Subject: clear hand extensions for creature performers

Hello,

We supply costumes and effects to film and stage, and we need about 10 pairs a year of clear hand extensions. They are worn on the hands and forearms and give a performer very long jointed fingers that move with their own. On camera they should read as glass, so nothing dark or metallic may show at the finger joints.

The longest fingers should reach at least 350 mm beyond the performer's own fingertips. Each unit must be under 900 mm long, to fit our cases, and under 650 g, as it is worn for long takes. The four fingers move separately. The thumb must move too, but need not be independent. When the performer relaxes, the fingers straighten by themselves, palm up or palm down. They should hold an empty cup or prop of 60 to 90 mm and up to 100 g.

Our performers measure up to 88 mm across the knuckles, 85 mm across the forearm and 18 mm through a fingertip. From the palm crease to the half-bent fingertips is about 70 mm, and 60 mm for the little finger. A fingertip can draw back 40 mm. Most fingers should need no more than 15 N, and none more than 20 N.

We record live sound, and shooting days are ten hours with no time for charging. Fingertips get knocked at about 10 N. A startled performer may snatch at 40 N, or let a finger slip free while it is shut. They must be able to pull their fingers out at once. Units are wiped down between wearers, and whatever tires first must be replaceable by hand on set.

The maker is a two-person modelmaking workshop. It will not pay for moulds or dies, and its lathe takes only small work.

Regards

## Design

**What a performer's hand can give**

The input is a fingertip that draws back 40 mm at 15 N. From that, three hinges must curl a finger about 200 mm long. The hard cases are a 10 N knock on a fingertip, a 40 N snatch, and a shut finger that slips free and springs open.

**Muscle, not motors**

Shutting a finger in half a second takes about 14 N × 0.033 m / 0.5 s = 0.9 W. A small geared motor could do it, but four a hand bring noise and a battery, which live sound and ten-hour days rule out. Rigid links would be silent, but they tie the hinges together, so a finger couldn't wrap round a cup. One 1 mm UHMWPE cord per finger works all three hinges. If one link meets the prop, the next closes on.

**Carrying the load past the wrist**

A glove would leave the wrist to hold a knock: 10 N × 590 mm = 5.9 N m. Two rails beside the forearm take it instead. The palm lies on an 8 mm bar, the wrist passes under a padded band, and the forearm passes through a ring cuff. A straight finger resists a knock from its palm side, which presses the bar into the palm. Bar and cuff are about 257 mm apart along the hand, so the bar takes 10 × 765 / 257 = 30 N.

The rails are 4 × 28 mm on edge, 96 mm apart inside. Their 18 mm deep tongues are set at 12° to them, which tips the hand towards its back. There the stress is 4160 N mm / (2 × 216 mm³) = 10 MPa, before the concentration at their sharp inner corners, which still need a relief radius. The narrowest passage is 90 mm, for a hand of 88.

**Fingers that nest**

Each link is a pair of 2 mm plates, and each pair sits between the plates of the link before it. The widths are 7, 12.2, 17.4 and 23 mm from tip to root. With 3 mm plates the root beam would be 31 mm wide, and the index and middle beams would overlap at the rear of the palm, where their centres are about 30.6 mm apart.

Cross pieces of 3 mm tie the plates and guide the cord. The long fingers have links of 100, 69 and 40 mm. Shut, the fingertips end 15 to 21 mm from the root beams.

**Keeping the cord's lever**

A cord run straight from eye to eye cuts the corner as a hinge bends. At the knuckle its lever would grow from 7.5 to 14 mm, and knuckle and middle joint alone would take up about 44 mm, more than a fingertip can draw. So the cord takes a full turn round a free sheave at each of those hinges, and round the hub at the tip. The levers stay at 9.5, 6 and 4 mm. Bends of 95, 110 and 60° take up 15.8 + 11.5 + 4.2 = 31.5 mm of the loop's 33.

**Straightening each hinge**

One long elastic down the back would show, and couldn't be matched hinge by hinge. Each hinge has its own clear silicone O-ring instead, stretched over two open hooks and a round drum or heel.

At the knuckle, a 19 × 2 ring at a stretch of 1.45 gives 2 × 2.3 N × 10.8 mm = 50 N mm. A 31 g finger held palm down needs 0.304 N × 85 mm = 26 N mm. Shut, the ring gives about 107 N mm, which takes 107 / 9.5 = 11.3 N of cord. The middle joint needs 23 to 54 N mm, or about 4 to 9 N, and the tip 12 to 35 N mm, or about 3 to 9 N. The hinges therefore close nearly together. With friction I estimate 14 N at the loop to shut a finger.

The rings must slide on their drums, so they are powdered with dry PTFE. A bare ring clings and could nearly double the pull.

**Stops that take the blow**

At knuckle and middle joint the link's heel has a tail that lands on the guide behind it. A knock at the knuckle gives 10 × 209 / 12.5 = 167 N on 12 mm² of contact, or 14 MPa.

Springing open is worse. I estimate 3.2 N m, or 256 N on the tail. Over a 4.6 mm lever and two plates 7 mm deep, that is 36 MPa before the corner's concentration and near 47 with it, against about 70 for acrylic. Hence the deep tail and the R3 crook. At the tip joint the ring lies on the heel itself, where a tail would be in its way, so a 3.9 mm peg runs in a notch of the heel.

A snatch should not reach the hinges. Each cord is pinched in an aluminium stop that runs 33 mm between the block's end plates and is set to land on the rear one when the finger is shut.

**A thumb without its own input**

The thumb's cord turns round a roller in the palm and joins the ring finger's stop. Its rings are lighter, but it adds an estimated 3 to 6 N to that loop. Its plane dips 25°, so it closes under the root beams. Half shut, it pinches against the curled index finger. It doesn't meet the other fingertips.

**Block and palm**

The block is an egg-crate of 3 mm plates that slot together. Two 5 mm rods pin the rails into it. The root beams hang under the palm plate, where a knock would peel the cement. A tie plate underneath closes the palm to a box, 24 mm between mid-planes. The moment of 3.0 N m becomes about 126 N, shared over some 40 mm² of cement under each inner finger: 3 MPa in shear.

**Cutting, turning and cementing**

At ten pairs a year without moulds, flat cast acrylic is laser-cut, which leaves clear edges where polycarbonate would char. Only close-fitting holes are reamed. Most plates serve both hands, turned over. Cuff, band and band mounts are cut flat and formed hot. Drums, sheaves, hubs and pegs are small turned acrylic. The hinge pins are clear polycarbonate, which is tougher than acrylic. Cut acrylic is annealed at 80 °C before it is cemented, to prevent crazing.

The finger loops are bent from 0.5 mm stainless strip. O-rings, cord, set screws and the band's screws are bought.

**Building and servicing**

Each link is cemented on a dummy pin, then pinned into the one before it on the bench. The block goes together from the rear plate forwards, and the palm plate closes it. The forearm frame slides in from behind and the rods lock it. The fingers go in from below, then stops, loops and cords, then roller, tie plate and thumb. Two windows in the tie plate give access for threading.

The block is open underneath, so a cord can be reset with a 1.5 mm key. O-rings unhook by hand. The pins are cemented, and so are the root beams in the palm, so a broken link goes back to the workshop to have its pin drilled out.

**Check against the brief**

- Reach, 350 mm: met. The middle fingertip is 416 mm ahead of the block's rear face, and the wearer's fingertips are behind that face.
- Length, 900 mm: met, at 793 mm.
- Mass, 650 g: met on an estimate of 480 to 550 g a hand; to be weighed.
- Four separate fingers and a moving thumb: met.
- Draw, 40 mm: met, at 33 mm.
- Pull, 15 and 20 N: to be tested. The estimates are 14 N, and up to 20 N on the ring finger, which leaves it no margin, so the thumb's rings must be lighter still.
- Straightening in any attitude: to be tested; the knuckle has 50 N mm against 26.
- Cup of 60 to 90 mm and 100 g: to be tested. At 0.25 N a finger and 100 mm from the knuckle, it adds 25 / 9.5 = 2.6 N of cord. Near shut that makes 16.6 N, or 22.6 on the ring finger, over both limits, and an upright cup hangs by friction. The pull round a 60 mm cup must be worked out first; if that is over too, the knuckles' rings must be lighter.
- Knock of 10 N: to be tested. In the plane of the curl it gives 14 MPa on the knuckle stop and about 31 in the tail's crook, but a sideways knock bends the 2 mm plates across their thickness, which has still to be worked out.
- Slip while shut: to be tested. The tip's notch is the weak spot, at an estimated 48 MPa, or 66 if its hub is poorly cemented. That is too near acrylic's 70: the tip needs thicker plates or a padded peg.
- Snatch of 40 N: to be tested, as slippery cord may creep under its set screws, and a finger held open by a prop takes the pull on its hinges.
- Fit: met, with 1 mm a side at the knuckles, 20 mm loops for 18 mm fingertips, 92 mm across inside the cuff, and 70 mm from palm bar to loop centres, or 60 for the little finger.
- No charging: met.
- Silence: to be tested. There is no motor, but the stops are bare acrylic and may click; soft pads would then have to be added.
- Nothing dark or metallic at the finger joints: met, with clear pins and rings. Whether the white cords and powder read as glass needs a camera test.
- Quick release: met, as the loops are open at both sides.
- Wiping down: met for the acrylic and steel that touch the wearer, with soapy water only; to be tested for the band's foam pad. Alcohol can craze acrylic, and wiping the O-rings takes off their powder.
- Parts replaced on set: met for the O-rings, which need fresh PTFE powder each time. Whether the cords, which need a key and threading, tire sooner has to be shown by a cycle test.

design.py (build123d, millimetres) builds the pieces and their assembly, and ends with product, the parts list, where each made piece names the folder of its shop programs. Part 1 of 2:

FILE: design.py
"""A pair of clear acrylic hand extensions. The wearer's fingers pull cords that curl the long fingers; elastic rings straighten them.

Each hand has x towards the fingertips, y across the palm and z out of its back, from the middle of the block's rear face.
Each link has x along it, y towards its back and z along its pin, from its own pin.
"""
import math
from collections import defaultdict, namedtuple

from build123d import *


# Stock and fits. Cast sheet is gauged, and used only where it is within 0.1 of its size.
THIN = 2  # cast acrylic for link plates, palm and cuff
SHEET = 3  # cast acrylic for the frame and the cord guides
SLOT_PLAY = 0.2  # of a slot over its tab, and of a drilled hole over a stock rod
PIN_PLAY = 0.1  # off each pin and peg
SIDE_PLAY = 0.2  # at each end of a hinge's hub, and of the cord post
LEAD_IN = 0.3  # chamfer on pins, rods and holes
CORNER = 1.5  # on outer corners
CORD = 1  # braided UHMWPE, which hardly stretches and slides easily in the eyes
EYE, TWIN_EYE, CLOSE_EYE = 2, 2.5, 1.5  # countersunk cord holes: in the guides, where two cords may pass, and next to a knot
PEG = 3  # dowels

# Hinges: pin, plate above and below it, nose of the outer plates, gap between outer and inner plates, hub, the radii that the elastic and the cord lie on,
# and the guides behind and ahead of the pin
Hinge = namedtuple("Hinge", "pin back palm nose gap hub drum sheave behind ahead")
KNUCKLE = Hinge(5, 12, 10, 15, 0.8, 8, 10, 9, 12.5, 18)
MIDDLE = Hinge(4, 11, 9, 12, 0.6, 7, 7.5, 5.5, 13.5, 18)
TIP = Hinge(4, 9.5, 6.5, 9, 0.6, 7, 9, 3.5, 13, 9)  # here the elastic lies on the tip plates' heels, and the cord on the hub
HINGES = (KNUCKLE, MIDDLE, TIP)
FINGER_SWING = (95, 110, 60)  # a fist: the fingertips end 15 to 21 from the root beams, and cage a can of 50 to 100 across against them
THUMB_SWING = (35, 60, 60)  # half shut, it pinches against the curled index finger
PIN_HEAD_RIM, PIN_HEAD_H, PIN_PROUD = 1, 1, 0.5  # each pin runs right through its fork, and is cemented at both ends from outside
DRUM_W, DRUM_SHOULDER = 3, 1  # two drums are cemented into each heel at knuckle and middle joint; their hubs are the bearing, and stand proud as its thrust faces
SHEAVE_W, SHEAVE_SLOT = 2.5, 2.9  # it runs on the pin between the drums; the cord takes one full turn round it, and so keeps its lever at every bend
SHEAVE_CONE, SHEAVE_CONE_RIM = 1, 1.5  # lies in a drum's countersink, and keeps the sheave in line until the pin is in

# Stops. At knuckle and middle joint, the heel's tail lands on the guide behind it, and its chin meets that guide's face
HEEL_R, CHIN_W = 8, 4
TAIL_H, TAIL_R = 7, 3  # the tail is deep and its crook well rounded, as it takes the blow when a finger springs open
STOP_PEG, STOP_ARM, STOP_ANGLE = 4, 7.5, 180  # at the tip joint, a peg runs in a notch of the heel
NOTCH_FLOOR, NOTCH_R = 5.1, 2  # the notch's corners are as round as the peg, and its flanks run on well past the line that the peg bears on

# Elastics: moulded O-rings of clear silicone, 50 Shore A, each stretched over two open hooks and the drums between them
# Bare silicone clings to acrylic, so rings, drums and the tips' heels are powdered with dry PTFE, again at each change of ring: a ring must slide there to stretch evenly.
# A finger's rings hold it straight palm down, and are matched to the cord's levers, so that all three hinges close nearly together.
Ring = namedtuple("Ring", "bore cord")
FINGER_RINGS = (Ring(19, 2), Ring(16, 1.6), Ring(15, 1.5))
THUMB_RINGS = (Ring(21, 1.5), Ring(19, 1.5), Ring(16, 1))  # lighter, as the ring finger pulls them too
RING_THINNING = 0.8  # of a ring's section under its stretch

# Each link lies between the plates of the one before it
TIP_W = SHEET + 2 * THIN
SECOND_W = TIP_W + 2 * (TIP.gap + THIN)
FIRST_W = SECOND_W + 2 * (MIDDLE.gap + THIN)
ROOT_W = FIRST_W + 2 * (KNUCKLE.gap + THIN)
WIDTHS = (ROOT_W, FIRST_W, SECOND_W, TIP_W)

# Cord guides, which also tie each pair of plates: width; top, bottom, eye and tabs, from the line of the pins; and the height and head of a hook for an elastic
Guide = namedtuple("Guide", "width top bottom eye tab hook head", defaults=(0, 0))
GUIDE_TAB, SHOULDER, EYE_Y = 6, 1, -7.5
LOW_TAB = SHOULDER - GUIDE_TAB / 2
ROOT_GUIDE = Guide(ROOT_W, KNUCKLE.back, -KNUCKLE.palm, EYE_Y, LOW_TAB)
KNUCKLE_STOP = ROOT_GUIDE._replace(top=SHOULDER)
ROOT_HOOK = KNUCKLE_STOP._replace(hook=8.5, head=10)
FIRST_GUIDE = ROOT_GUIDE._replace(width=FIRST_W, top=9)
FIRST_HOOK = FIRST_GUIDE._replace(top=SHOULDER, hook=7.5, head=7)
SECOND_GUIDE = Guide(SECOND_W, 4.5, -8, -5.5, 1, 6, 5.6)
TIP_GUIDE = Guide(TIP_W, 5.5, -7, LOW_TAB, LOW_TAB, 7, 5.6)
HOOKS = ((ROOT_HOOK, FIRST_HOOK), (FIRST_HOOK, SECOND_GUIDE), (SECOND_GUIDE, TIP_GUIDE))
HOOK_NECK, HOOK_ROOM, HOOK_HEAD_H, HOOK_R = 3.4, 3, 2, 0.5  # polished, so that no edge nicks the ring

# Fingers: knuckle's x and y, fan angle, the three links' names and lengths, and the wearer's loop's y and its gap to the block with the finger open
LOOP_REST, LITTLE_LOOP_REST = 4, 14
Finger = namedtuple("Finger", "x y fan plates lengths loop_y loop_gap")
OUTER_X, OUTER_Y, OUTER_FAN, OUTER_LOOP = 199, 63.5, 8.5, 37
INNER_X, INNER_LOOP = 207, 11
INDEX_LINKS, LONG_LINKS, LITTLE_LINKS = (93, 65, 40), (100, 69, 40), (77, 48, 26)
LONG_PLATES = ("Long first plate", "Long second plate", "Long tip plate")
FINGERS = {
    "index": Finger(OUTER_X, OUTER_Y, OUTER_FAN, ("Index first plate", "Index second plate", "Long tip plate"), INDEX_LINKS, OUTER_LOOP, LOOP_REST),
    "middle": Finger(INNER_X, 22, 2, LONG_PLATES, LONG_LINKS, INNER_LOOP, LOOP_REST),
    "ring": Finger(INNER_X, -25, -4, LONG_PLATES, LONG_LINKS, -INNER_LOOP, LOOP_REST),
    "little": Finger(OUTER_X, -OUTER_Y, -OUTER_FAN, ("Little first plate", "Little second plate", "Little tip plate"), LITTLE_LINKS, -OUTER_LOOP, LITTLE_LOOP_REST),
}
ROOT_LENGTH, ROOT_SLOPE = 106, 9  # behind the knuckle; its raked rear end
ROOT_HOOK_AT = 21
ROOT_GUIDES = ((ROOT_GUIDE, -91), (ROOT_HOOK, -ROOT_HOOK_AT), (KNUCKLE_STOP, -KNUCKLE.behind))
KEY, ROOT_KEY_X = 12, -62  # tabs that locate root beams and spines in the palm plate
FINGER_NOSE = (0.7, 0.2)  # radii on the palm side and on the back, as parts of the plate's depth
Tip = namedtuple("Tip", "back nail palm pad_r nail_r")  # over the solid end: height where it starts and ends, depth, and its two radii
CORE_LENGTH = 12
FINGER_TIP, THUMB_TIP = Tip(7, 5, 7, 8.5, 2), Tip(9, 7, 9, 11.5, 1)
CORE_PEG = (-7, 0.5)  # from the fingertip's end
RING_DIP = (12, 14)  # the tip's back is cut down round its hook as far as the first, and has risen again by the second

# Thumb: its plane dips to the palm side, so that it closes under the root beams
THUMB_X, THUMB_Y, THUMB_Z, THUMB_DIP = 47, 75, -3, 25  # height and dip
THUMB_LINKS = (60, 53, 37)
THUMB_PLATES = ("Thumb first plate", "Thumb second plate", "Thumb tip plate")
THUMB_OPEN = (42, 39, 30)  # bend of each hinge on its open stop
THUMB_BACKS = (14, 14, 10.5)  # outer plates above each pin
THUMB_NOSE = (0.4, 0.5)
BRACKET_PALM, BRACKET_NOSE, BRACKET_R, BRACKET_TAB = 11, 13, 8, 10
BRACKET_GUIDES = ((ROOT_HOOK, -KNUCKLE.behind),)  # stop and hook in one

# Base block and palm
RAIL_T, RAIL_DEPTH, RAIL_Y = 4, 28, 50
RAIL_IN, RAIL_OUT = RAIL_Y - RAIL_T / 2, RAIL_Y + RAIL_T / 2
WALL_Y, WALL_OUT = RAIL_OUT + SHEET / 2, RAIL_OUT + SHEET
BLOCK_LENGTH = 46
FRONT_X = BLOCK_LENGTH - SHEET / 2
DECK, FRAME_BOTTOM = KNUCKLE.back, -KNUCKLE.palm  # the palm plate lies on the deck
BLOCK_TOP, BLOCK_BOTTOM = 15, -14
CORD_Z = EYE_Y
WALL_BOTTOM, WALL_KEEL, WALL_R = -19, (20, 56), 6  # the keel is the deep stretch that carries the thumb
SPINE_Y, SPINE_TAIL, SPINE_TAB, SPINE_KEY_X = 17, 5, 10, 58
NOSE_X, NOSE_Z, WALL_END, SPINE_END = 98, 4, 106, 113  # walls and spines run on between the root plates
RIB_YS = (-43.5, -31, -24, 0, 24, 31, 43.5)
RIB_BOTTOM, RIB_RISE, RIB_HOLLOW, RIB_TAB, RIB_TAIL = -9, 8, 3, 7, 3  # the arched ribs of the block
RIB_WINDOW, RIB_WINDOW_Z = (26, 8), 10  # saves weight
ROD_D, ROD_XS, ROD_PROUD = 5, (12.5, 22.5), 4  # cross rods, which pin the rails into the block
CROSS_XS = (80, 87)
END_TAB, END_TAB_Z, END_PROUD = 6, -2, 3  # cross plates through the side walls
HALVING_Z = 1  # where spines and cross plates are halved together
CROSS_EYE_Y = 44  # the two outer cords
# Each cord runs on through a stop in the block, where two set screws pinch it. It is set against the rear plate with the finger shut, and so takes a hard pull off the hinges
CORD_STOP_D, CORD_STOP_LENGTH = 7, 7
SET_D, SET_LENGTH, SET_KEY = 3, 3, 1.5  # ISO 4026 M3 x 3
CORD_STOP_X, CORD_END_X = BLOCK_LENGTH - SHEET - CORD_STOP_LENGTH / 2, 52  # with the finger open; the cord's straight run
LOOP_TRAVEL = BLOCK_LENGTH - 2 * SHEET - CORD_STOP_LENGTH  # 33: a finger's three hinges take up 31.5, and the slack lets them open fully
THUMB_CORD_Z, THUMB_EYE_X = 3, 70  # the thumb's cord in the palm
PALM_END, PALM_HALF, PALM_CROWN = 159, 56.5, 2
# The tie plate closes the palm to a box from cross ribs to root beams, so that the fingers' moment loads the cement in shear, not in peel
TIE_X, TIE_END, TIE_CROWN, TIE_KEY, TIE_KEY_X = CROSS_XS[0] - SHEET / 2, 114, 8, 6, 93
TIE_WINDOW, TIE_WINDOW_AT = (12, 22), (97, 35)  # to thread the cords through
POST_X, POST_D, POST_SPIGOT = 96, 12, 4  # a roller between palm plate and tie plate: it turns the thumb's cord back to the ring finger's loop
GROOVE_W, GROOVE_DEPTH = 3, 1
BRANCH_Y = POST_D / 2 - GROOVE_DEPTH + CORD / 2

# Forearm frame, with x along the rails
WRIST_TILT = 12  # the hand is tipped towards its back
RAIL_LENGTH, RAIL_R = 375, 5
TONGUE_LENGTH, TONGUE_DEPTH = 30, 18
CUFF_W, CUFF_SEAM = 36, 0.4  # a whole ring; its seam lies on a rail
CUFF_HEIGHT, CUFF_R = 96, 40  # inside
CUFF_X, CUFF_PEGS = CUFF_W / 2 - RAIL_LENGTH, ((-8, 4), (8, -4))
BAR_D, BAR_X, BAR_Z, BOSS_D = 8, -94, -2, 24  # the palm bar, with a boss on each side of each rail
BAND_X, BAND_W, BAND_CROWN = -178, 38, 39
BAND_R, BAND_SLOPE, BAND_END = 52, 35, 20  # outside radius, half its angle, straight ends
BAND_CENTRE = BAND_CROWN - BAND_R
BAND_SCREW_AT = 9  # along each straight end
PAD_T, PAD_W, PAD_ANGLE = 4, 34, 32
MOUNT_W, MOUNT_BOTTOM, MOUNT_R = 44, -12, 3
STUD_D, STUD_HEAD, STUD_HEAD_H, STUD_AT = 6, 10, 5, (11, 0)
DOWELS_AT = ((-4, -5), (2, 4))
BINDING_HEAD, BINDING_HEAD_H, BINDING_KEY = 9.5, 2, 2.5  # Chicago screw M4, for 6 mm
BARREL_D, BARREL_LENGTH, BINDING_D, BINDING_LENGTH, BINDING_PITCH = 5, 5.5, 4, 5, 0.7

# Finger loops
STRIP, LOOP_W, LOOP_R, LOOP_ANGLE, LOOP_BEND = 0.5, 10, 10, 50, 1
LOOP_TAIL, LOOP_HOLE, LOOP_GAP = 5, 2, 0.2
CORD_EYE_X, CORD_EYE_R, KNOT_X, KNOT_D = -0.2, 2, 2.6, 2.5  # the cord's end, tied through the tails to suit the wearer

Hand = namedtuple("Hand", "place side curls")
CURLS = {"open": 0, "eased": 0.06, "bent": 0.12, "curled": 0.18}
HEIGHT = 121.2
HANDS = {
    "right": Hand(Pos(0, 0, HEIGHT) * Rot(0, 0, -4) * Rot(0, 4.5, 0) * Rot(80, 0, 0), 1, {"index": "curled", "middle": "open", "ring": "eased", "little": "bent"}),
    "left": Hand(Pos(95, 110, HEIGHT + 282) * Rot(0, 0, -2) * Rot(0, 3, 0) * Rot(-106, 0, 0), -1, {"index": "bent", "middle": "open", "ring": "eased", "little": "bent"}),
}


def sin(angle):
    return math.sin(math.radians(angle))


def cos(angle):
    return math.cos(math.radians(angle))


def tan(angle):
    return math.tan(math.radians(angle))


def polar(radius, angle):
    return radius * cos(angle), radius * sin(angle)


def turned(point, angle):
    return point[0] * cos(angle) - point[1] * sin(angle), point[0] * sin(angle) + point[1] * cos(angle)


def tangent(point, radius, sense):
    """The angle at which a line from this point touches a circle about the origin: anticlockwise of the point for sense 1."""
    return math.degrees(math.atan2(point[1], point[0]) + sense * math.acos(radius / math.hypot(*point))) % 360


def corners(sketch, *points):
    """The sketch's vertices at these points."""
    return [sketch.vertices().sort_by_distance((*point, 0))[0] for point in points]


def hole_rims(plate):
    """The edges of a flat plate's round holes, on both faces."""
    return [wire.edge() for face in plate.faces().filter_by(Plane.XY) for wire in face.inner_wires() if len(wire.edges()) == 1]


def link_guides(level, length, thumb=False):
    """The guides in the link that turns on this hinge, each with its place along it."""
    first = ((HOOKS[level][1], HINGES[level].ahead),)
    if HINGES[level] is TIP:
        return first
    return *first, *([] if level or thumb else [(FIRST_GUIDE, length / 2)]), (HOOKS[level + 1][0], length - HINGES[level + 1].behind)


# Formed strips: where the middle of the strip starts, its heading, its run of straights and (angle, inside radius) bends, and the radius on its four corners
Strip = namedtuple("Strip", "start heading run thick width corner")
CUFF_CORNER, CUFF_SIDE, CUFF_TOP = (90, CUFF_R), CUFF_HEIGHT - 2 * CUFF_R, 2 * (RAIL_IN - THIN - CUFF_R)
CUFF_HALF, CUFF_LAP = (CUFF_CORNER, CUFF_TOP, CUFF_CORNER), (CUFF_SIDE - CUFF_SEAM) / 2
CUFF = Strip((RAIL_IN - THIN / 2, CUFF_SEAM / 2), 90, (CUFF_LAP, *CUFF_HALF, CUFF_SIDE, *CUFF_HALF, CUFF_LAP), THIN, CUFF_W, 0)


def on_band(radius, along):
    """A point by its radius from the band's centre and its way along the straight end."""
    return radius * sin(BAND_SLOPE) + along * cos(BAND_SLOPE), radius * cos(BAND_SLOPE) - along * sin(BAND_SLOPE)


BAND = Strip(on_band(BAND_R - SHEET / 2, BAND_END), 180 - BAND_SLOPE, (BAND_END, (2 * BAND_SLOPE, BAND_R - SHEET), BAND_END), SHEET, BAND_W, CORNER)
MOUNT_FLANGE = (RAIL_IN - MOUNT_R - SHEET - (BAND_R - 2 * SHEET - MOUNT_R) * sin(BAND_SLOPE)) / cos(BAND_SLOPE)
MOUNT_LEG = on_band(BAND_R - 2 * SHEET - MOUNT_R, MOUNT_FLANGE)[1] + BAND_CENTRE - MOUNT_BOTTOM
MOUNT = Strip((RAIL_IN - SHEET / 2, MOUNT_BOTTOM - BAND_CENTRE), 90, (MOUNT_LEG, (90 - BAND_SLOPE, MOUNT_R), MOUNT_FLANGE), SHEET, MOUNT_W, CORNER)
PAD_R = BAND_R - SHEET - PAD_T
PAD = Strip(polar(PAD_R + PAD_T / 2, 90 - PAD_ANGLE), 180 - PAD_ANGLE, ((2 * PAD_ANGLE, PAD_R),), PAD_T, PAD_W, 0)
LOOP_FLANK = ((LOOP_R + LOOP_BEND + STRIP) * cos(LOOP_ANGLE) - LOOP_GAP / 2 - STRIP - LOOP_BEND) / sin(LOOP_ANGLE)
LOOP_NECK = (-LOOP_ANGLE, LOOP_BEND)
LOOP = Strip((0, (LOOP_GAP + STRIP) / 2), 180, (LOOP_TAIL, LOOP_NECK, LOOP_FLANK, (180 + 2 * LOOP_ANGLE, LOOP_R), LOOP_FLANK, LOOP_NECK, LOOP_TAIL), STRIP, LOOP_W, CORNER)


def formed(strip):
    with BuildPart() as piece:
        with BuildSketch():
            with BuildLine():
                at, way = Vector(strip.start), Vector(polar(1, strip.heading))
                for step in strip.run:
                    edge = JernArc(at, way, step[1] + strip.thick / 2, step[0]) if isinstance(step, tuple) else Line(at, at + way * step)
                    at, way = edge @ 1, edge % 1
            trace(line_width=strip.thick)
        extrude(amount=strip.width / 2, both=True)
        if strip.corner:
            ends = [end + Vector(0, 0, sign * strip.width / 2) for end in (Vector(strip.start), at) for sign in (1, -1)]
            fillet([piece.edges().sort_by_distance(end)[0] for end in ends], strip.corner)
    return piece.part


def guide_slots(guides):
    with BuildSketch() as slots:
        with Locations([(x, guide.tab) for guide, x in guides]):
            Rectangle(SHEET + SLOT_PLAY, GUIDE_TAB + SLOT_PLAY)
    return slots.sketch


def heeled_outline(level, opened, swing, points):
    """A plate whose heel stops on the guide behind it: by its tail when bent by opened, and by its chin after swing more. Points run from the palm side round to the back."""
    hinge, foot = HINGES[level], HOOKS[level][0].bottom
    face, end = SHEET / 2 - hinge.behind, -SHEET / 2 - hinge.behind
    crook, tail, tail_top = (turned(at, opened) for at in ((-math.sqrt(HEEL_R**2 - SHOULDER**2), SHOULDER), (end, SHOULDER), (end, SHOULDER + TAIL_H)))
    chin = [turned((face, y), opened + swing) for y in (foot + CHIN_W, foot)]
    under, over = tangent(chin[0], HEEL_R, -1), tangent(tail_top, hinge.back, -1)
    with BuildSketch() as outline:
        with BuildLine():
            Polyline(polar(HEEL_R, under), *chin, *points, (0, hinge.back))
            RadiusArc((0, hinge.back), polar(hinge.back, over), -hinge.back)
            Polyline(polar(hinge.back, over), tail_top, tail, crook)
            RadiusArc(crook, polar(HEEL_R, under), -HEEL_R)
        make_face()
        fillet(corners(outline, crook, tail_top), TAIL_R)
        Circle(hinge.hub / 2, mode=Mode.SUBTRACT)
    return outline.sketch


def link_plate(level, length, swing, thumb=False):
    ahead = HINGES[level + 1]
    opened, back, nose = (THUMB_OPEN[level], THUMB_BACKS[level + 1], THUMB_NOSE) if thumb else (0, ahead.back, FINGER_NOSE)
    ends = (length + ahead.nose, -ahead.palm), (length + ahead.nose, back)
    with BuildPart() as plate:
        with BuildSketch() as outline:
            add(heeled_outline(level, opened, swing, ends))
            for corner, part in zip(ends, nose):
                fillet(corners(outline, corner), round(part * (back + ahead.palm)))
            with Locations((length, 0)):
                Circle(ahead.pin / 2, mode=Mode.SUBTRACT)
                if ahead is TIP:
                    with Locations(polar(STOP_ARM, STOP_ANGLE)):
                        Circle(STOP_PEG / 2, mode=Mode.SUBTRACT)
            add(guide_slots(link_guides(level, length, thumb)), mode=Mode.SUBTRACT)
        extrude(amount=THIN / 2, both=True)
        chamfer(hole_rims(plate), LEAD_IN)
    return plate.part


def first_plate(length):
    return link_plate(0, length, FINGER_SWING[0])


def second_plate(length):
    return link_plate(1, length, FINGER_SWING[1])


def tip_end(shape, length):
    """The corners of a tip's solid end, from the palm side round to the back."""
    return (length - CORE_LENGTH, -shape.palm), (length, -shape.palm), (length, shape.nail), (length - CORE_LENGTH, shape.back)


def tip_plate(length, swing, shape=FINGER_TIP, opened=0):
    """Its round heel carries the elastic, and has a notch for the stop peg, whose two flanks are the stops."""
    end, floor, peg = tip_end(shape, length), TIP_GUIDE.top - PIN_PLAY, (STOP_PEG - PIN_PLAY) / 2
    dip = [(RING_DIP[1], shape.back), (RING_DIP[0], floor), (math.sqrt(TIP.drum**2 - floor**2), floor)]
    inner, outer = ([polar(radius, STOP_ANGLE + opened + bend + sense * math.degrees(math.asin(peg / radius))) for bend, sense in ((0, -1), (swing, 1))] for radius in (NOTCH_FLOOR, TIP.drum))
    with BuildPart() as plate:
        with BuildSketch() as outline:
            with BuildLine():
                Polyline(*dict.fromkeys((inner[1], outer[1], *end, *dip)))
                RadiusArc(dip[-1], outer[0], -TIP.drum)
                Line(outer[0], inner[0])
                RadiusArc(*inner, -NOTCH_FLOOR)
            make_face()
            fillet(corners(outline, *inner), NOTCH_R)
            fillet(corners(outline, end[1]), shape.pad_r)
            fillet(corners(outline, end[2]), shape.nail_r)
            Circle(TIP.hub / 2, mode=Mode.SUBTRACT)
            add(guide_slots(link_guides(2, length)), mode=Mode.SUBTRACT)
            with Locations((length + CORE_PEG[0], CORE_PEG[1])):
                Circle(PEG / 2, mode=Mode.SUBTRACT)
        extrude(amount=THIN / 2, both=True)
        chamfer(hole_rims(plate), LEAD_IN)
    return plate.part


def tip_core(shape):
    end = tip_end(shape, 0)
    with BuildPart() as core:
        with BuildSketch() as outline:
            Polygon(*end, align=None)
            fillet(corners(outline, end[1]), shape.pad_r)
            fillet(corners(outline, end[2]), shape.nail_r)
            with Locations(CORE_PEG):
                Circle(PEG / 2, mode=Mode.SUBTRACT)
        extrude(amount=SHEET / 2, both=True)
        chamfer(hole_rims(core), LEAD_IN)
    return core.part


def make_index_first_plate():
    return first_plate(INDEX_LINKS[0])


def make_long_first_plate():
    return first_plate(LONG_LINKS[0])


def make_little_first_plate():
    return first_plate(LITTLE_LINKS[0])


def make_index_second_plate():
    return second_plate(INDEX_LINKS[1])


def make_long_second_plate():
    return second_plate(LONG_LINKS[1])


def make_little_second_plate():
    return second_plate(LITTLE_LINKS[1])


def make_long_tip_plate():
    return tip_plate(LONG_LINKS[2], FINGER_SWING[2])


def make_little_tip_plate():
    return tip_plate(LITTLE_LINKS[2], FINGER_SWING[2])


def make_thumb_first_plate():
    return link_plate(0, THUMB_LINKS[0], THUMB_SWING[0], thumb=True)


def make_thumb_second_plate():
    return link_plate(1, THUMB_LINKS[1], THUMB_SWING[1], thumb=True)


def make_thumb_tip_plate():
    return tip_plate(THUMB_LINKS[2], THUMB_SWING[2], THUMB_TIP, THUMB_OPEN[2])


def make_tip_core():
    return tip_core(FINGER_TIP)


def make_thumb_core():
    return tip_core(THUMB_TIP)


def make_root_plate():
    chin, brow, rake = (KNUCKLE.nose, FRAME_BOTTOM), (KNUCKLE.nose, DECK), (ROOT_SLOPE - ROOT_LENGTH, FRAME_BOTTOM)
    with BuildPart() as plate:
        with BuildSketch() as outline:
            Polygon(rake, chin, brow, (-ROOT_LENGTH, DECK), align=None)
            for corner, part in zip((chin, brow), FINGER_NOSE):
                fillet(corners(outline, corner), round(part * (DECK - FRAME_BOTTOM)))
            fillet(corners(outline, rake, (-ROOT_LENGTH, DECK)), CORNER)
            with Locations((ROOT_KEY_X, DECK + THIN / 2)):
                Rectangle(KEY, THIN)
            Circle(KNUCKLE.pin / 2, mode=Mode.SUBTRACT)
            add(guide_slots(ROOT_GUIDES), mode=Mode.SUBTRACT)
        extrude(amount=THIN / 2, both=True)
        chamfer(hole_rims(plate), LEAD_IN)
    return plate.part


def make_thumb_bracket():
    foot = WALL_OUT - THUMB_Y
    chin, brow = (BRACKET_NOSE, -BRACKET_PALM), (BRACKET_NOSE, THUMB_BACKS[0])
    with BuildPart() as plate:
        with BuildSketch() as outline:
            Polygon((foot, -BRACKET_PALM), chin, brow, (foot, THUMB_BACKS[0]), align=None)
            fillet(corners(outline, chin, brow), BRACKET_R)
            with Locations((foot - SHEET / 2, 0)):
                Rectangle(SHEET, BRACKET_TAB)
            Circle(KNUCKLE.pin / 2, mode=Mode.SUBTRACT)
            add(guide_slots(BRACKET_GUIDES), mode=Mode.SUBTRACT)
        extrude(amount=THIN / 2, both=True)
        chamfer(hole_rims(plate), LEAD_IN)
    return plate.part


def cord_guide(guide, eye=EYE):
    with BuildPart() as plate:
        with BuildSketch() as outline:
            with Locations((0, (guide.top + guide.bottom) / 2)):
                Rectangle(guide.width - 2 * THIN, guide.top - guide.bottom)
            fillet(outline.vertices().group_by(Axis.Y)[0], HOOK_R if guide is TIP_GUIDE else CORNER)
            with Locations((0, guide.tab)):
                Rectangle(guide.width, GUIDE_TAB)
            if guide.hook:
                post = guide.hook - HOOK_ROOM / 2 - guide.top
                with Locations((0, guide.top)):
                    Rectangle(HOOK_NECK, post + HOOK_ROOM, align=(Align.CENTER, Align.MIN))
                    if post:
                        Rectangle(guide.head, post, align=(Align.CENTER, Align.MIN))
                with Locations((0, guide.hook + HOOK_ROOM / 2)):
                    RectangleRounded(guide.head, HOOK_HEAD_H, HOOK_R, align=(Align.CENTER, Align.MIN))
            with Locations((0, guide.eye)):
                Circle(eye / 2, mode=Mode.SUBTRACT)
        extrude(amount=SHEET / 2, both=True)
        chamfer(hole_rims(plate), LEAD_IN)
    return plate.part


def make_root_guide():
    return cord_guide(ROOT_GUIDE)


def make_root_hook():
    return cord_guide(ROOT_HOOK)


def make_knuckle_stop():
    return cord_guide(KNUCKLE_STOP)


def make_first_guide():
    return cord_guide(FIRST_GUIDE)


def make_first_hook():
    return cord_guide(FIRST_HOOK)


def make_second_guide():
    return cord_guide(SECOND_GUIDE)


def make_tip_guide():
    return cord_guide(TIP_GUIDE, CLOSE_EYE)


def rod(diameter, length):
    with BuildPart() as pin:
        with BuildSketch():
            Circle(diameter / 2)
        extrude(amount=length / 2, both=True)
        chamfer(pin.edges().filter_by(GeomType.CIRCLE), LEAD_IN)
    return pin.part


def stepped(steps, bore=0, start=0):
    """The half section of a turned piece: (diameter, length) after (diameter, length), up the axis from start."""
    with BuildSketch() as section:
        for diameter, length in steps:
            with Locations((bore / 2, start)):
                Rectangle((diameter - bore) / 2, length, align=Align.MIN)
            start += length
    return section.sketch


def pin_steps(level):
    pin = HINGES[level].pin
    return (pin - PIN_PLAY, WIDTHS[level] + PIN_PROUD), (pin + 2 * PIN_HEAD_RIM, PIN_HEAD_H)


def hinge_pin(level):
    shank, head = pin_steps(level)
    low, high = WIDTHS[level] / 2 - shank[1], WIDTHS[level] / 2 + head[1]
    with BuildPart() as pin:
        with BuildSketch(Plane.XZ) as profile:
            add(stepped((shank, head), start=low))
            chamfer(corners(profile, (shank[0] / 2, low), (head[0] / 2, high)), LEAD_IN)
        revolve(axis=Axis.Z)
    return pin.part


def make_knuckle_pin():
    return hinge_pin(0)


def make_middle_pin():
    return hinge_pin(1)


def make_tip_pin():
    return hinge_pin(2)


def hub_length(level):
    """Over the two thrust faces of a link's heel."""
    return WIDTHS[level] - 2 * (THIN + SIDE_PLAY)


def drum_steps(level):
    """From the sheave outward: the drum, a shoulder where there is room for one, and the hub that passes through the plate."""
    hinge, inside = HINGES[level], WIDTHS[level + 1] / 2 - THIN
    room, hub = inside - SHEAVE_SLOT / 2, (hinge.hub - PIN_PLAY, hub_length(level) / 2 - inside)
    if room <= DRUM_W:
        return (2 * hinge.drum, room), hub
    return (2 * hinge.drum, DRUM_W), (hinge.hub + 2 * DRUM_SHOULDER, room - DRUM_W), hub


def heel_drum(level):
    bore, steps = HINGES[level].pin, drum_steps(level)
    with BuildPart() as drum:
        with BuildSketch(Plane.XZ) as profile:
            add(stepped(steps, bore, SHEAVE_SLOT / 2))
            chamfer(corners(profile, *[(diameter / 2, hub_length(level) / 2) for diameter in (bore, steps[-1][0])]), LEAD_IN)
            chamfer(corners(profile, (bore / 2, SHEAVE_SLOT / 2)), SHEAVE_CONE_RIM)
        revolve(axis=Axis.Z)
    return drum.part


def make_knuckle_drum():
    return heel_drum(0)


def make_middle_drum():
    return heel_drum(1)


def cone_base(hinge):
    return hinge.pin + 2 * (SHEAVE_CONE_RIM - PIN_PLAY)


def sheave(hinge):
    with BuildPart() as wheel:
        Cylinder(hinge.sheave, SHEAVE_W)
        with Locations((0, 0, SHEAVE_W / 2)):
            Cone(cone_base(hinge) / 2, cone_base(hinge) / 2 - SHEAVE_CONE, SHEAVE_CONE, align=(Align.CENTER, Align.CENTER, Align.MIN))
        Hole(hinge.pin / 2)
        chamfer(wheel.edges().group_by(Axis.Z)[0].sort_by(SortBy.RADIUS)[0], LEAD_IN)
    return wheel.part


def make_knuckle_sheave():
    return sheave(KNUCKLE)


def make_middle_sheave():
    return sheave(MIDDLE)


def make_tip_hub():
    with BuildPart() as hub:
        Cylinder((TIP.hub - PIN_PLAY) / 2, hub_length(2))
        Hole(TIP.pin / 2)
        chamfer(hub.edges().filter_by(GeomType.CIRCLE), LEAD_IN)
    return hub.part


def make_stop_peg():
    return rod(STOP_PEG - PIN_PLAY, SECOND_W)


def make_second_peg():
    return rod(PEG - PIN_PLAY, SECOND_W)


def make_tip_peg():
    return rod(PEG - PIN_PLAY, TIP_W)


def make_cross_rod():
    return rod(ROD_D, 2 * (WALL_OUT + ROD_PROUD))


def make_palm_bar():
    return rod(BAR_D, 2 * WALL_OUT)


def eye_ys(outer):
    return -outer, -INNER_LOOP, INNER_LOOP, outer


def make_rear_plate():
    with BuildPart() as plate:
        with BuildSketch():
            with Locations((0, (BLOCK_TOP + BLOCK_BOTTOM) / 2)):
                RectangleRounded(2 * WALL_OUT, BLOCK_TOP - BLOCK_BOTTOM, CORNER)
            with GridLocations(2 * RAIL_Y, 0, 2, 1):
                Rectangle(RAIL_T + SLOT_PLAY, TONGUE_DEPTH + SLOT_PLAY, mode=Mode.SUBTRACT)
            with GridLocations(2 * SPINE_Y, 0, 2, 1):
                Rectangle(SHEET + SLOT_PLAY, SPINE_TAB + SLOT_PLAY, mode=Mode.SUBTRACT)
            with Locations([(y, DECK - RIB_TAB / 2) for y in RIB_YS]):
                Rectangle(SHEET + SLOT_PLAY, RIB_TAB + SLOT_PLAY, mode=Mode.SUBTRACT)
            with Locations([(y, CORD_Z) for y in eye_ys(OUTER_LOOP)]):
                Circle(CLOSE_EYE / 2, mode=Mode.SUBTRACT)
        extrude(amount=SHEET / 2, both=True)
        chamfer(hole_rims(plate), LEAD_IN)
    return plate.part


def cross_outline(bottom, outer_eye, eye):
    """A plate across the palm: tabs through the side walls, halving slots for the spines, and four eyes for the fingers' cords."""
    with BuildSketch() as outline:
        with Locations((0, (DECK + bottom) / 2)):
            Rectangle(2 * RAIL_OUT, DECK - bottom)
        fillet(outline.vertices().group_by(Axis.Y)[0], CORNER)
        with Locations((0, END_TAB_Z)):
            RectangleRounded(2 * (WALL_OUT + END_PROUD), END_TAB, CORNER)
        with Locations([(y, DECK) for y in (-SPINE_Y, SPINE_Y)]):
            Rectangle(SHEET + SLOT_PLAY, 2 * (DECK - HALVING_Z), mode=Mode.SUBTRACT)
        with Locations([(y, CORD_Z) for y in eye_ys(outer_eye)]):
            Circle(eye / 2, mode=Mode.SUBTRACT)
    return outline.sketch


def make_front_plate():
    with BuildPart() as plate:
        with BuildSketch():
            add(cross_outline(BLOCK_BOTTOM, OUTER_LOOP, TWIN_EYE))
            with Locations([(y, DECK) for y in RIB_YS]):
                Rectangle(SHEET + SLOT_PLAY, 2 * RIB_TAB, mode=Mode.SUBTRACT)
        extrude(amount=SHEET / 2, both=True)
        chamfer(hole_rims(plate), LEAD_IN)
    return plate.part


def make_cross_rib():
    with BuildPart() as plate:
        with BuildSketch():
            add(cross_outline(FRAME_BOTTOM, CROSS_EYE_Y, EYE))
            with Locations([(y, THUMB_CORD_Z) for y in (-BRANCH_Y, BRANCH_Y)]):
                Circle(EYE / 2, mode=Mode.SUBTRACT)
        extrude(amount=SHEET / 2, both=True)
        chamfer(hole_rims(plate), LEAD_IN)
    return plate.part


def rod_holes():
    with BuildSketch() as holes:
        with Locations([(x, 0) for x in ROD_XS]):
            Circle((ROD_D + SLOT_PLAY) / 2)
    return holes.sketch


def make_block_rib():
    rear, front, middle = SHEET, BLOCK_LENGTH - SHEET, BLOCK_LENGTH / 2
    with BuildPart() as rib:
        with BuildSketch():
            with BuildLine():
                ThreePointArc((rear, RIB_BOTTOM), (middle, RIB_BOTTOM + RIB_HOLLOW), (front, RIB_BOTTOM))
                Line((front, RIB_BOTTOM), (front, DECK))
                ThreePointArc((front, DECK), (middle, DECK + RIB_RISE), (rear, DECK))
                Line((rear, DECK), (rear, RIB_BOTTOM))
            make_face()
            with Locations((0, DECK)):
                Rectangle(BLOCK_LENGTH + RIB_TAIL, RIB_TAB, align=(Align.MIN, Align.MAX))
            with Locations((middle, RIB_WINDOW_Z)):
                RectangleRounded(*RIB_WINDOW, SHEET, mode=Mode.SUBTRACT)
            add(rod_holes(), mode=Mode.SUBTRACT)
        extrude(amount=SHEET / 2, both=True)
        chamfer(hole_rims(rib), LEAD_IN)
    return rib.part


def make_spine():
    nose = (NOSE_X, FRAME_BOTTOM), (SPINE_END, NOSE_Z)
    with BuildPart() as spine:
        with BuildSketch() as outline:
            Polygon((SHEET, FRAME_BOTTOM), *nose, (SPINE_END, DECK), (SHEET, DECK), align=None)
            fillet(corners(outline, *nose), CORNER)
            with Locations((SHEET, 0)):
                RectangleRounded(2 * (SHEET + SPINE_TAIL), SPINE_TAB, CORNER)
            with Locations((SPINE_KEY_X, DECK + THIN / 2)):
                Rectangle(KEY, THIN)
            with Locations((TIE_KEY_X, FRAME_BOTTOM - THIN / 2)):
                Rectangle(TIE_KEY, THIN)
            with Locations([(x, FRAME_BOTTOM) for x in (FRONT_X, *CROSS_XS)]):
                Rectangle(SHEET + SLOT_PLAY, 2 * (HALVING_Z - FRAME_BOTTOM), mode=Mode.SUBTRACT)
            add(rod_holes(), mode=Mode.SUBTRACT)
            with Locations((THUMB_EYE_X, THUMB_CORD_Z)):
                Circle(SHEET / 2, mode=Mode.SUBTRACT)
        extrude(amount=SHEET / 2, both=True)
        chamfer(hole_rims(spine), LEAD_IN)
    return spine.part


def wall_outline():
    keel, nose = [(x, WALL_BOTTOM) for x in WALL_KEEL], ((NOSE_X, FRAME_BOTTOM), (WALL_END, NOSE_Z))
    with BuildSketch() as outline:
        Polygon((SHEET, BLOCK_BOTTOM), *keel, (TIE_X - CORNER, FRAME_BOTTOM), *nose, (WALL_END, DECK), (SHEET, DECK), align=None)
        fillet(corners(outline, *keel, (SHEET, DECK)), WALL_R)
        fillet(corners(outline, *nose), CORNER)
        with Locations([(x, END_TAB_Z) for x in (FRONT_X, *CROSS_XS)]):
            Rectangle(SHEET + SLOT_PLAY, END_TAB + SLOT_PLAY, mode=Mode.SUBTRACT)
        add(rod_holes(), mode=Mode.SUBTRACT)
    return outline.sketch


def make_side_wall():
    with BuildPart() as wall:
        extrude(wall_outline(), amount=SHEET / 2, both=True)
        chamfer(hole_rims(wall), LEAD_IN)
    return wall.part


def make_thumb_wall():
    with BuildPart() as wall:
        with BuildSketch():
            add(wall_outline())
            with Locations(Pos(THUMB_X, THUMB_Z) * Rot(0, 0, -THUMB_DIP)):
                with GridLocations(0, ROOT_W - THIN, 1, 2):
                    Rectangle(BRACKET_TAB + SLOT_PLAY, THIN + SLOT_PLAY, mode=Mode.SUBTRACT)
                with Locations((-ROOT_GUIDE.eye, 0)):
                    Circle(SHEET / 2, mode=Mode.SUBTRACT)
        extrude(amount=SHEET / 2, both=True)
        chamfer(hole_rims(wall), LEAD_IN)
    return wall.part


def knuckle_place(finger, side=1):
    return Pos(finger.x, side * finger.y) * Rot(0, 0, side * finger.fan)


def palm_outline(rear, rear_half, front, crown):
    """A plate over the width of the palm, with a hole for the cord post; its flared edges lie on the outer root plates."""
    edge = OUTER_Y + ROOT_W / 2 / cos(OUTER_FAN)
    front_half, flare = edge - (OUTER_X - front) * tan(OUTER_FAN), OUTER_X - (edge - PALM_HALF) / tan(OUTER_FAN)
    side = [(front, front_half), *([(flare, PALM_HALF)] if rear < flare else []), (rear, rear_half)]
    with BuildSketch() as outline:
        with BuildLine():
            Polyline(*side, *[(x, -y) for x, y in reversed(side)])
            ThreePointArc((front, -front_half), (front + crown, 0), (front, front_half))
        make_face()
        fillet(corners(outline, *[(x, way * y) for x, y in (side[0], side[-1]) for way in (1, -1)]), CORNER)
        with Locations((POST_X, 0)):
            Circle(POST_SPIGOT / 2, mode=Mode.SUBTRACT)
    return outline.sketch


def make_palm_plate():
    with BuildPart() as plate:
        with BuildSketch():
            add(palm_outline(BLOCK_LENGTH - SHEET, PALM_HALF, PALM_END, PALM_CROWN))
            with Locations([knuckle_place(finger) * Pos(ROOT_KEY_X, 0) for finger in FINGERS.values()]):
                with GridLocations(0, ROOT_W - THIN, 1, 2):
                    Rectangle(KEY + SLOT_PLAY, THIN + SLOT_PLAY, mode=Mode.SUBTRACT)
            with Locations([(SPINE_KEY_X, y) for y in (-SPINE_Y, SPINE_Y)]):
                Rectangle(KEY + SLOT_PLAY, SHEET + SLOT_PLAY, mode=Mode.SUBTRACT)
        extrude(amount=THIN / 2, both=True)
        chamfer(hole_rims(plate), LEAD_IN)
    return plate.part


def make_tie_plate():
    with BuildPart() as plate:
        with BuildSketch():
            add(palm_outline(TIE_X, PALM_HALF, TIE_END, TIE_CROWN))
            with Locations([(TIE_KEY_X, y) for y in (-SPINE_Y, SPINE_Y)]):
                Rectangle(TIE_KEY + SLOT_PLAY, SHEET + SLOT_PLAY, mode=Mode.SUBTRACT)
            with Locations([(TIE_WINDOW_AT[0], way * TIE_WINDOW_AT[1]) for way in (1, -1)]):
                RectangleRounded(*TIE_WINDOW, SHEET, mode=Mode.SUBTRACT)
        extrude(amount=THIN / 2, both=True)
        chamfer(hole_rims(plate), LEAD_IN)
    return plate.part


def post_steps():
    spigot = (POST_SPIGOT - PIN_PLAY, THIN + SIDE_PLAY)
    return spigot, (POST_D, DECK - FRAME_BOTTOM - 2 * SIDE_PLAY), spigot


def make_cord_post():
    with BuildPart() as post:
        with BuildSketch(Plane.XZ) as profile:
            add(stepped(post_steps(), start=FRAME_BOTTOM - THIN))
            chamfer(corners(profile, *[(POST_SPIGOT / 2, z) for z in (FRAME_BOTTOM - THIN, DECK + THIN)]), LEAD_IN)
            with Locations((POST_D / 2, THUMB_CORD_Z)):
                Rectangle(2 * GROOVE_DEPTH, GROOVE_W, mode=Mode.SUBTRACT)
        revolve(axis=Axis.Z)
    return post.part


def make_rail():
    half, lean = RAIL_DEPTH / 2, RAIL_DEPTH / 2 * tan(WRIST_TILT)
    with BuildPart() as rail:
        with BuildSketch() as outline:
            Polygon((-RAIL_LENGTH, -half), (lean, -half), (-lean, half), (-RAIL_LENGTH, half), align=None)
            fillet(outline.vertices().group_by(Axis.X)[0], RAIL_R)
            with Locations(Rot(0, 0, WRIST_TILT)):
                with Locations((TONGUE_LENGTH, 0)):
                    RectangleRounded(TONGUE_LENGTH + 2 * RAIL_R, TONGUE_DEPTH, RAIL_R, align=(Align.MAX, Align.CENTER))
                add(rod_holes(), mode=Mode.SUBTRACT)
            with Locations((BAR_X, BAR_Z)):
                Circle((BAR_D + SLOT_PLAY) / 2, mode=Mode.SUBTRACT)
            with Locations((BAND_X, 0)):
                with Locations(STUD_AT):
                    Circle(STUD_D / 2, mode=Mode.SUBTRACT)
                with Locations(DOWELS_AT):
                    Circle(PEG / 2, mode=Mode.SUBTRACT)
            with Locations([(CUFF_X + x, z) for x, z in CUFF_PEGS]):
                Circle(PEG / 2, mode=Mode.SUBTRACT)
        extrude(amount=RAIL_T / 2, both=True)
        chamfer(hole_rims(rail), LEAD_IN)
    return rail.part


def make_bar_boss():
    with BuildPart() as boss:
        with BuildSketch():
            Circle(BOSS_D / 2)
            Circle((BAR_D + SLOT_PLAY) / 2, mode=Mode.SUBTRACT)
        extrude(amount=SHEET / 2, both=True)
        chamfer(hole_rims(boss), LEAD_IN)
    return boss.part


def make_cuff():
    with BuildPart() as cuff:
        add(formed(CUFF))
        with BuildSketch(Plane.ZY):
            with Locations(CUFF_PEGS):
                Circle(PEG / 2)
        extrude(amount=RAIL_OUT, both=True, mode=Mode.SUBTRACT)
    return cuff.part


def band_screw_plane(way, radius=BAND_R):
    """On a straight end of the band at its screw, looking outward."""
    x, y = on_band(radius, BAND_SCREW_AT)
    return Plane((way * x, y, 0), x_dir=(0, 0, 1), z_dir=(way * sin(BAND_SLOPE), cos(BAND_SLOPE), 0))


def make_wrist_band():
    with BuildPart() as band:
        add(formed(BAND))
        with BuildSketch(band_screw_plane(1), band_screw_plane(-1)):
            Circle((BARREL_D + SLOT_PLAY) / 2)
        extrude(amount=-SHEET, mode=Mode.SUBTRACT)
    return band.part


def make_band_pad():
    return formed(PAD)


def make_band_mount_a():
    with BuildPart() as mount:
        add(formed(MOUNT))
        with BuildSketch(band_screw_plane(1, BAND_R - SHEET)):
            Circle((BARREL_D + SLOT_PLAY) / 2)
        extrude(amount=-SHEET, mode=Mode.SUBTRACT)
        with BuildSketch(Plane((RAIL_IN, -BAND_CENTRE, 0), x_dir=(0, 0, 1), z_dir=(-1, 0, 0))):
            with Locations(STUD_AT):
                Circle(STUD_D / 2)
            with Locations(DOWELS_AT):
                Circle(PEG / 2)
        extrude(amount=SHEET, mode=Mode.SUBTRACT)
    return mount.part


def make_band_mount_b():
    with BuildPart() as mount:
        add(make_band_mount_a())
        mirror(about=Plane.YZ, mode=Mode.REPLACE)
    return mount.part


def make_band_stud():
    shank = RAIL_T + SHEET
    with BuildPart() as stud:
        with BuildSketch(Plane.XZ) as profile:
            Rectangle(STUD_HEAD / 2, STUD_HEAD_H, align=Align.MIN)
            Rectangle((STUD_D - PIN_PLAY) / 2, shank, align=(Align.MIN, Align.MAX))
            chamfer(corners(profile, (STUD_HEAD / 2, STUD_HEAD_H), (STUD_D / 2, -shank)), LEAD_IN)
        revolve(axis=Axis.Z)
    return stud.part


def make_finger_loop():
    with BuildPart() as loop:
        add(formed(LOOP))
        with BuildSketch(Plane.XZ):
            with Locations((-LOOP_TAIL / 2, 0)):
                Circle(LOOP_HOLE / 2)
        extrude(amount=LOOP_GAP + STRIP, both=True, mode=Mode.SUBTRACT)
    return loop.part


def make_cord_end(loop_gap):
    """The pull cord's straight run, from its knot at the loop through the block; from there on the same cord is one of the cables."""
    with BuildPart() as cord:
        with Locations((CORD_EYE_X, 0)):
            Torus(CORD_EYE_R, CORD / 2)
        with Locations((KNOT_X, 0)):
            Sphere(KNOT_D / 2)
        with BuildSketch(Plane.YZ.offset(KNOT_X)):
            Circle(CORD / 2)
        extrude(amount=loop_gap + CORD_END_X - KNOT_X)
    return cord.part


def make_cord_stop():
    with BuildPart() as collar:
        Cylinder(CORD_STOP_D / 2, CORD_STOP_LENGTH)
        Hole(TWIN_EYE / 2)
        chamfer(collar.edges().filter_by(GeomType.CIRCLE), LEAD_IN)
        with BuildSketch(Plane.XZ):
            Circle(SET_D / 2)
        extrude(amount=CORD_STOP_D, both=True, mode=Mode.SUBTRACT)
    return collar.part


def make_set_screw():
    with BuildPart() as screw:
        Cylinder(SET_D / 2, SET_LENGTH, align=(Align.CENTER, Align.CENTER, Align.MAX))
        chamfer(screw.edges().sort_by(Axis.Z)[0], LEAD_IN)
        with BuildSketch():
            RegularPolygon(SET_KEY / 2, 6, major_radius=False)
        extrude(amount=-SET_LENGTH / 2, mode=Mode.SUBTRACT)
    return screw.part


def binding_half(diameter, length):
    """Half of a Chicago screw: a low domed head on z = 0 and a shank towards -z."""
    with BuildPart() as half:
        Cylinder(BINDING_HEAD / 2, BINDING_HEAD_H, align=(Align.CENTER, Align.CENTER, Align.MIN))
        fillet(half.edges().sort_by(Axis.Z)[-1], CORNER)
        Cylinder(diameter / 2, length, align=(Align.CENTER, Align.CENTER, Align.MAX))
    return half.part


def make_band_screw():
    with BuildPart() as screw:
        add(binding_half(BINDING_D, BINDING_LENGTH))
        with BuildSketch(Plane.XY.offset(BINDING_HEAD_H)):
            RegularPolygon(BINDING_KEY / 2, 6, major_radius=False)
        extrude(amount=-CORNER, mode=Mode.SUBTRACT)
    return screw.part


def make_band_post():
    with BuildPart() as post:
        add(binding_half(BARREL_D, BARREL_LENGTH))
        Cylinder(BINDING_D / 2, BARREL_LENGTH, align=(Align.CENTER, Align.CENTER, Align.MAX), mode=Mode.SUBTRACT)
    return post.part


def ring_size(level, thumb):
    """A hinge's O-ring, and the radius of its section when stretched."""
    ring = (THUMB_RINGS if thumb else FINGER_RINGS)[level]
    return ring, RING_THINNING * ring.cord / 2


def ring_ends(level, bend, thumb):
    """Where a ring crosses behind its two hooks, from the pin, with the outer link along x."""
    hinge, (behind, ahead) = HINGES[level], HOOKS[level]
    past = SHEET / 2 + ring_size(level, thumb)[1]
    return (-past - (hinge.behind if level or thumb else ROOT_HOOK_AT), behind.hook), turned((hinge.ahead + past, ahead.hook), -bend)

def ring_way(level, bend, thumb):
    """The middle line of one of a ring's two strands: round one hook, over the drum and round the other."""
    radius = ring_size(level, thumb)[1]
    lever, side, ends = HINGES[level].drum + radius, Vector(0, 0, HOOK_NECK / 2 + radius), ring_ends(level, bend, thumb)
    angles = [tangent(end, lever, sense) for end, sense in zip(ends, (-1, 1))]
    first, crest, last = (Vector(polar(lever, angle)) + side for angle in (angles[0], angles[0] - (angles[0] - angles[1]) % 360 / 2, angles[1]))
    with BuildLine() as strand:
        for end, touch in zip(map(Vector, ends), (first, last)):
            FilletPolyline(end, end + side, touch, radius=1.5 * radius)
        ThreePointArc(first, crest, last)
    return strand.wire()


def make_elastic(level, curl, thumb=False):
    """An O-ring as it is stretched over a hinge."""
    bend = THUMB_OPEN[level] + CURLS[curl] * THUMB_SWING[level] if thumb else CURLS[curl] * FINGER_SWING[level]
    path = ring_way(level, bend, thumb)
    with BuildPart() as elastic:
        with BuildSketch(Plane(path @ 0, z_dir=path % 0)):
            Circle(ring_size(level, thumb)[1])
        sweep(path=path)
        mirror(about=Plane.XY)
    return elastic.part


# Where each copy lies, what it is cemented to, and how it gets there
places, bodies = defaultdict(list), defaultdict(list, frames=[])
joins, joints, stops, springs, bends, couples, cables, order, tools, grips = ([] for _ in range(10))
X, Y, Z = (1, 0, 0), (0, 1, 0), (0, 0, 1)
UPRIGHT, ACROSS = Rot(90, 0, 0), Plane.YZ.location  # a plate on edge along x; across it
LINKS, HINGE_NAMES = ("first link", "second link", "tip"), ("knuckle", "middle joint", "tip joint")
GUIDES = {ROOT_GUIDE: "Root guide", ROOT_HOOK: "Root hook", KNUCKLE_STOP: "Knuckle stop", FIRST_GUIDE: "First guide", FIRST_HOOK: "First hook", SECOND_GUIDE: "Second guide", TIP_GUIDE: "Tip guide"}
PINS, DRUMS, SHEAVES = ("Knuckle pin", "Middle pin", "Tip pin"), ("Knuckle drum", "Middle drum"), ("Knuckle sheave", "Middle sheave")
ELASTICS = ("Knuckle elastic", "Middle elastic", "Tip elastic")
Link = namedtuple("Link", "group body plates stop riders eyes")  # stop: what the next link stops on; riders: what its own hinge's elastic lies on


def put(piece, body, place, *cemented_to):
    places[piece].append(place)
    name = f"{piece}-{len(places[piece])}"
    bodies[body].append(name)
    joins.extend([name, other, "glue"] for other in cemented_to)  # two-part acrylic cement, which fills the slots' play; the band's pad is self-adhesive
    return name


def point(frame, x=0, y=0, z=0):
    return [round(v, 4) for v in (frame * Pos(x, y, z)).position]


def way(frame, axis, sign=1):
    return [round(sign * v, 6) for v in ((frame * Pos(axis)).position - frame.position).normalized()]


def step(names, frame, axis, sign, travel):
    return {"put": list(names), "from": way(frame, axis, sign), "travel": travel}


def lay_link(name, body, frame, level, plate, guides, length=0):
    """Two plates with what ties them, cemented together as a group, on a dummy pin that keeps the heel in line."""
    width, thumb = WIDTHS[level], plate in THUMB_PLATES
    near, far = (put(plate, body, frame * Pos(0, 0, sign * (width - THIN) / 2)) for sign in (-1, 1))
    between = [put(GUIDES[guide], body, frame * Pos(x, 0, 0) * Rot(0, 90, 0), near, far) for guide, x in guides]
    stop, riders, heel, pegs = between[-1], (near, far), [], []
    if level in (1, 2):
        riders = [put(DRUMS[level - 1], body, frame * Rot(turn, 0, 0), side) for turn, side in ((180, near), (0, far))]
        heel = [riders[0], *([] if thumb else [put(SHEAVES[level - 1], body, frame)]), riders[1]]
    if level == 2:
        stop = put("Stop peg", body, frame * Pos(length, 0, 0) * Pos(polar(STOP_ARM, STOP_ANGLE)), near, far)
        pegs = [stop]
    if level == 3:
        between.append(put("Thumb core" if thumb else "Tip core", body, frame * Pos(length, 0, 0), near, far))
        pegs = [put("Tip hub", body, frame, near, far), put("Tip peg", body, frame * Pos(length + CORE_PEG[0], CORE_PEG[1]), near, far)]
    layers = [between, *([piece] for piece in heel), [far], pegs]
    order.append({"group": name, "steps": [{"put": [near]}, *(step(layer, frame, Z, 1, 2 * width) for layer in layers if layer)]})
    return Link("@" + name, body, (near, far), stop, riders, [[body, point(frame, x, guide.eye), way(frame, X)] for guide, x in guides])


def cord_turn(hinge, outer, inner):
    """The cord's full turn round a sheave or the tip's hub, from the outer link's body and frame to the inner one's."""
    turn = []
    for (body, frame), z, angles in ((outer, -CORD / 2, (270, 330, 30)), (inner, CORD / 2, (150, 210, 270))):
        turn += [[body, point(frame, *polar(hinge.sheave + CORD / 2, angle), z), way(frame, (*polar(1, angle + 90), 0))] for angle in angles]
    return turn


def lay_digit(name, frame, root, plates, lengths, pull, curl, side, thumb=False):
    """Three links, each pinned into the fork before it on the bench, and bent by the cord of pull."""
    links, steps, eyes = [root], [{"put": [root.group]}], list(root.eyes)
    swings, opens = (THUMB_SWING, THUMB_OPEN) if thumb else (FINGER_SWING, (0, 0, 0))
    for k, (hinge, length, swing, opened) in enumerate(zip(HINGES, lengths, swings, opens)):
        outer, bend = links[-1], round(CURLS[curl] * swing, 3)
        body, joint, bent, seat = f"{name} {LINKS[k]}", f"{name} {HINGE_NAMES[k]}", frame * Rot(0, 0, -opened - bend), frame * Rot(90 - side * 90, 0, 0)
        link = lay_link(body, body, bent, k + 1, plates[k], link_guides(k, length, thumb), length)
        pin, elastic = put(PINS[k], outer.body, seat, *outer.plates), put(f"{ELASTICS[k]} {'thumb' if thumb else curl}", outer.body, frame)
        steps += [step([link.group], frame, X, 1, 2 * (hinge.back + hinge.nose)), step([pin], seat, Z, 1, 2 * WIDTHS[k]), {"put": [elastic], "in_place": "opened"}]
        joints.append({"name": joint, "type": "hinge", "on": outer.body, "moves": body, "at": point(frame), "axis": way(frame, Z, -1), "range": [-bend, swing - bend]})
        stops.extend({"joint": joint, "at": end, "between": [link.plates[0], outer.stop]} for end in (-bend, swing - bend))
        hooked = [[owner, point(frame, *end)] for owner, end in zip((outer.body, body), ring_ends(k, opened + bend, thumb))]
        springs.append({"copy": elastic, "from": hooked[0], "to": hooked[1]})
        bends.extend([elastic, rider] for rider in link.riders)
        couples.append({"follows": joint, "drive": pull, "ratio": swing / LOOP_TRAVEL, "cable": True})
        eyes += ([] if thumb else cord_turn(hinge, (outer.body, frame), (body, bent))) + link.eyes  # it ends in a stopper knot ahead of the tip's guide
        links.append(link)
        frame = bent * Pos(length, 0, 0)
    order.append({"group": name, "steps": steps})
    return links, eyes


def lay_block(name, hand):
    """The egg-crate of block and palm. Gives what the rails, the digits and the tie plate are cemented to."""
    at, side = hand.place, hand.side
    rear = put("Rear plate", "frames", at * Pos(SHEET / 2, 0, 0) * ACROSS)
    spines = [put("Spine", "frames", at * Pos(0, y, 0) * UPRIGHT, rear) for y in (-SPINE_Y, SPINE_Y)]
    front = put("Front plate", "frames", at * Pos(FRONT_X, 0, 0) * ACROSS, *spines)
    ribs = [put("Block rib", "frames", at * Pos(0, y, 0) * UPRIGHT, rear, front) for y in RIB_YS]
    crosses = [put("Cross rib", "frames", at * Pos(x, 0, 0) * ACROSS, *spines) for x in CROSS_XS]
    walls = [put(piece, "frames", at * Pos(0, y, 0) * UPRIGHT, rear, front, *crosses) for piece, y in (("Thumb wall", side * WALL_Y), ("Side wall", -side * WALL_Y))]
    palm = put("Palm plate", "frames", at * Pos(0, 0, DECK + THIN / 2) * Rot(90 - side * 90, 0, 0), front, *spines, *crosses, *walls)
    order.extend([step([rear], at, X, -1, 20), step(spines + ribs, at, X, 1, 20), step([front], at, Z, -1, 40), step(crosses, at, Z, -1, 40),
                  step(walls[:1], at, Y, side, 20), step(walls[1:], at, Y, -side, 20), step([palm], at, Z, 1, 20)])
    return front, rear, walls, spines, crosses, palm


def lay_forearm(name, hand, rear, walls, spines):
    """Two rails with cuff, wrist band and palm bar, pinned into the block by the cross rods."""
    at = hand.place
    arm = at * Rot(0, WRIST_TILT, 0)
    rails = [put("Rail", "frames", arm * Pos(0, y, 0) * UPRIGHT, rear, walls[y * hand.side < 0]) for y in (RAIL_Y, -RAIL_Y)]
    cuff = put("Cuff", "frames", arm * Pos(CUFF_X, 0, 0) * ACROSS, *rails)
    bosses, caps = ([put("Bar boss", "frames", arm * Pos(BAR_X, sign * y, BAR_Z) * UPRIGHT, rail) for sign, rail in zip((1, -1), rails)] for y in (RAIL_IN - SHEET / 2, WALL_Y))
    bar = put("Palm bar", "frames", arm * Pos(BAR_X, 0, BAR_Z) * UPRIGHT, *rails, *bosses, *caps)
    arch = arm * Pos(BAND_X, 0, BAND_CENTRE) * ACROSS
    band = put("Wrist band", "frames", arch)
    pad = put("Band pad", "frames", arch, band)
    band_steps, mounts, fixings = [{"put": [band]}, step([pad], arch, Y, -1, 30)], [], []
    for sign, piece, rail in zip((1, -1), ("Band mount A", "Band mount B"), rails):
        mount = put(piece, "frames", arch, rail)
        seat = arch * band_screw_plane(sign).location
        post, screw = put("Band post", "frames", seat * Pos(0, 0, -2 * SHEET) * Rot(180, 0, 0)), put("Band screw", "frames", seat)
        band_steps += [step([mount], seat, Z, -1, 10), step([post], seat, Z, -1, 10), step([screw], seat, Z, 1, 10)]
        outward = Rot(-sign * 90, 0, 0)
        fixings.append([put("Band stud", "frames", arm * Pos(BAND_X + STUD_AT[0], sign * RAIL_OUT, STUD_AT[1]) * outward, rail, mount),
                        *[put("Second peg", "frames", arm * Pos(BAND_X + x, sign * (RAIL_IN - SHEET + SECOND_W / 2), z) * outward, rail, mount) for x, z in DOWELS_AT],
                        *[put("Tip peg", "frames", arm * Pos(CUFF_X + x, sign * (RAIL_IN - THIN + TIP_W / 2), z) * outward, rail, cuff) for x, z in CUFF_PEGS],
                        caps[sign < 0]])
    rods = [put("Cross rod", "frames", at * Pos(x, 0, 0) * UPRIGHT, *walls, *rails, *spines) for x in ROD_XS]
    order.extend([
        {"group": f"{name} band", "steps": band_steps},
        {"group": f"{name} forearm", "steps": [
            {"put": rails[1:]}, step([bar], arm, Y, 1, 20), step(bosses[1:], arm, Y, 1, 2 * WALL_OUT), step(bosses[:1], arm, Y, 1, 20), step([cuff], arm, Y, 1, 20),
            step([f"@{name} band"], arm, Y, 1, 20), step(fixings[1], arm, Y, -1, 20), step(rails[:1], arm, Y, 1, 20), step(fixings[0], arm, Y, 1, 20)]},
        step([f"@{name} forearm"], at, X, -1, 2 * TONGUE_LENGTH), step(rods, at, Y, -hand.side, 3 * WALL_OUT)])


def pull_range(curl):
    return [round((end - CURLS[curl]) * LOOP_TRAVEL, 3) for end in (0, 1)]


def taut(route):
    """A cord through these eyes, drawn straight between those of one body."""
    through = route[:1]
    for (body, start, _), eye in zip(route, route[1:]):
        span = Vector(eye[1]) - Vector(start)
        if eye[0] == body and span.length > 6 * SHEET:
            along = span.normalized()
            through += [[body, list(at), list(along)] for at in (Vector(start) + along * 2 * SHEET, Vector(eye[1]) - along * 2 * SHEET)]
        through.append(eye)
    return {"d": CORD, "finish": "white plastic", "through": through}


def cord_way(hand, finger):
    """Through the front plate and the two cross ribs."""
    y = CROSS_EYE_Y if abs(finger.loop_y) == OUTER_LOOP else INNER_LOOP
    eyes = [(BLOCK_LENGTH, finger.loop_y), *[(x, math.copysign(y, finger.loop_y)) for x in CROSS_XS]]
    return [["frames", point(hand.place, x, hand.side * y, CORD_Z), way(hand.place, X)] for x, y in eyes]
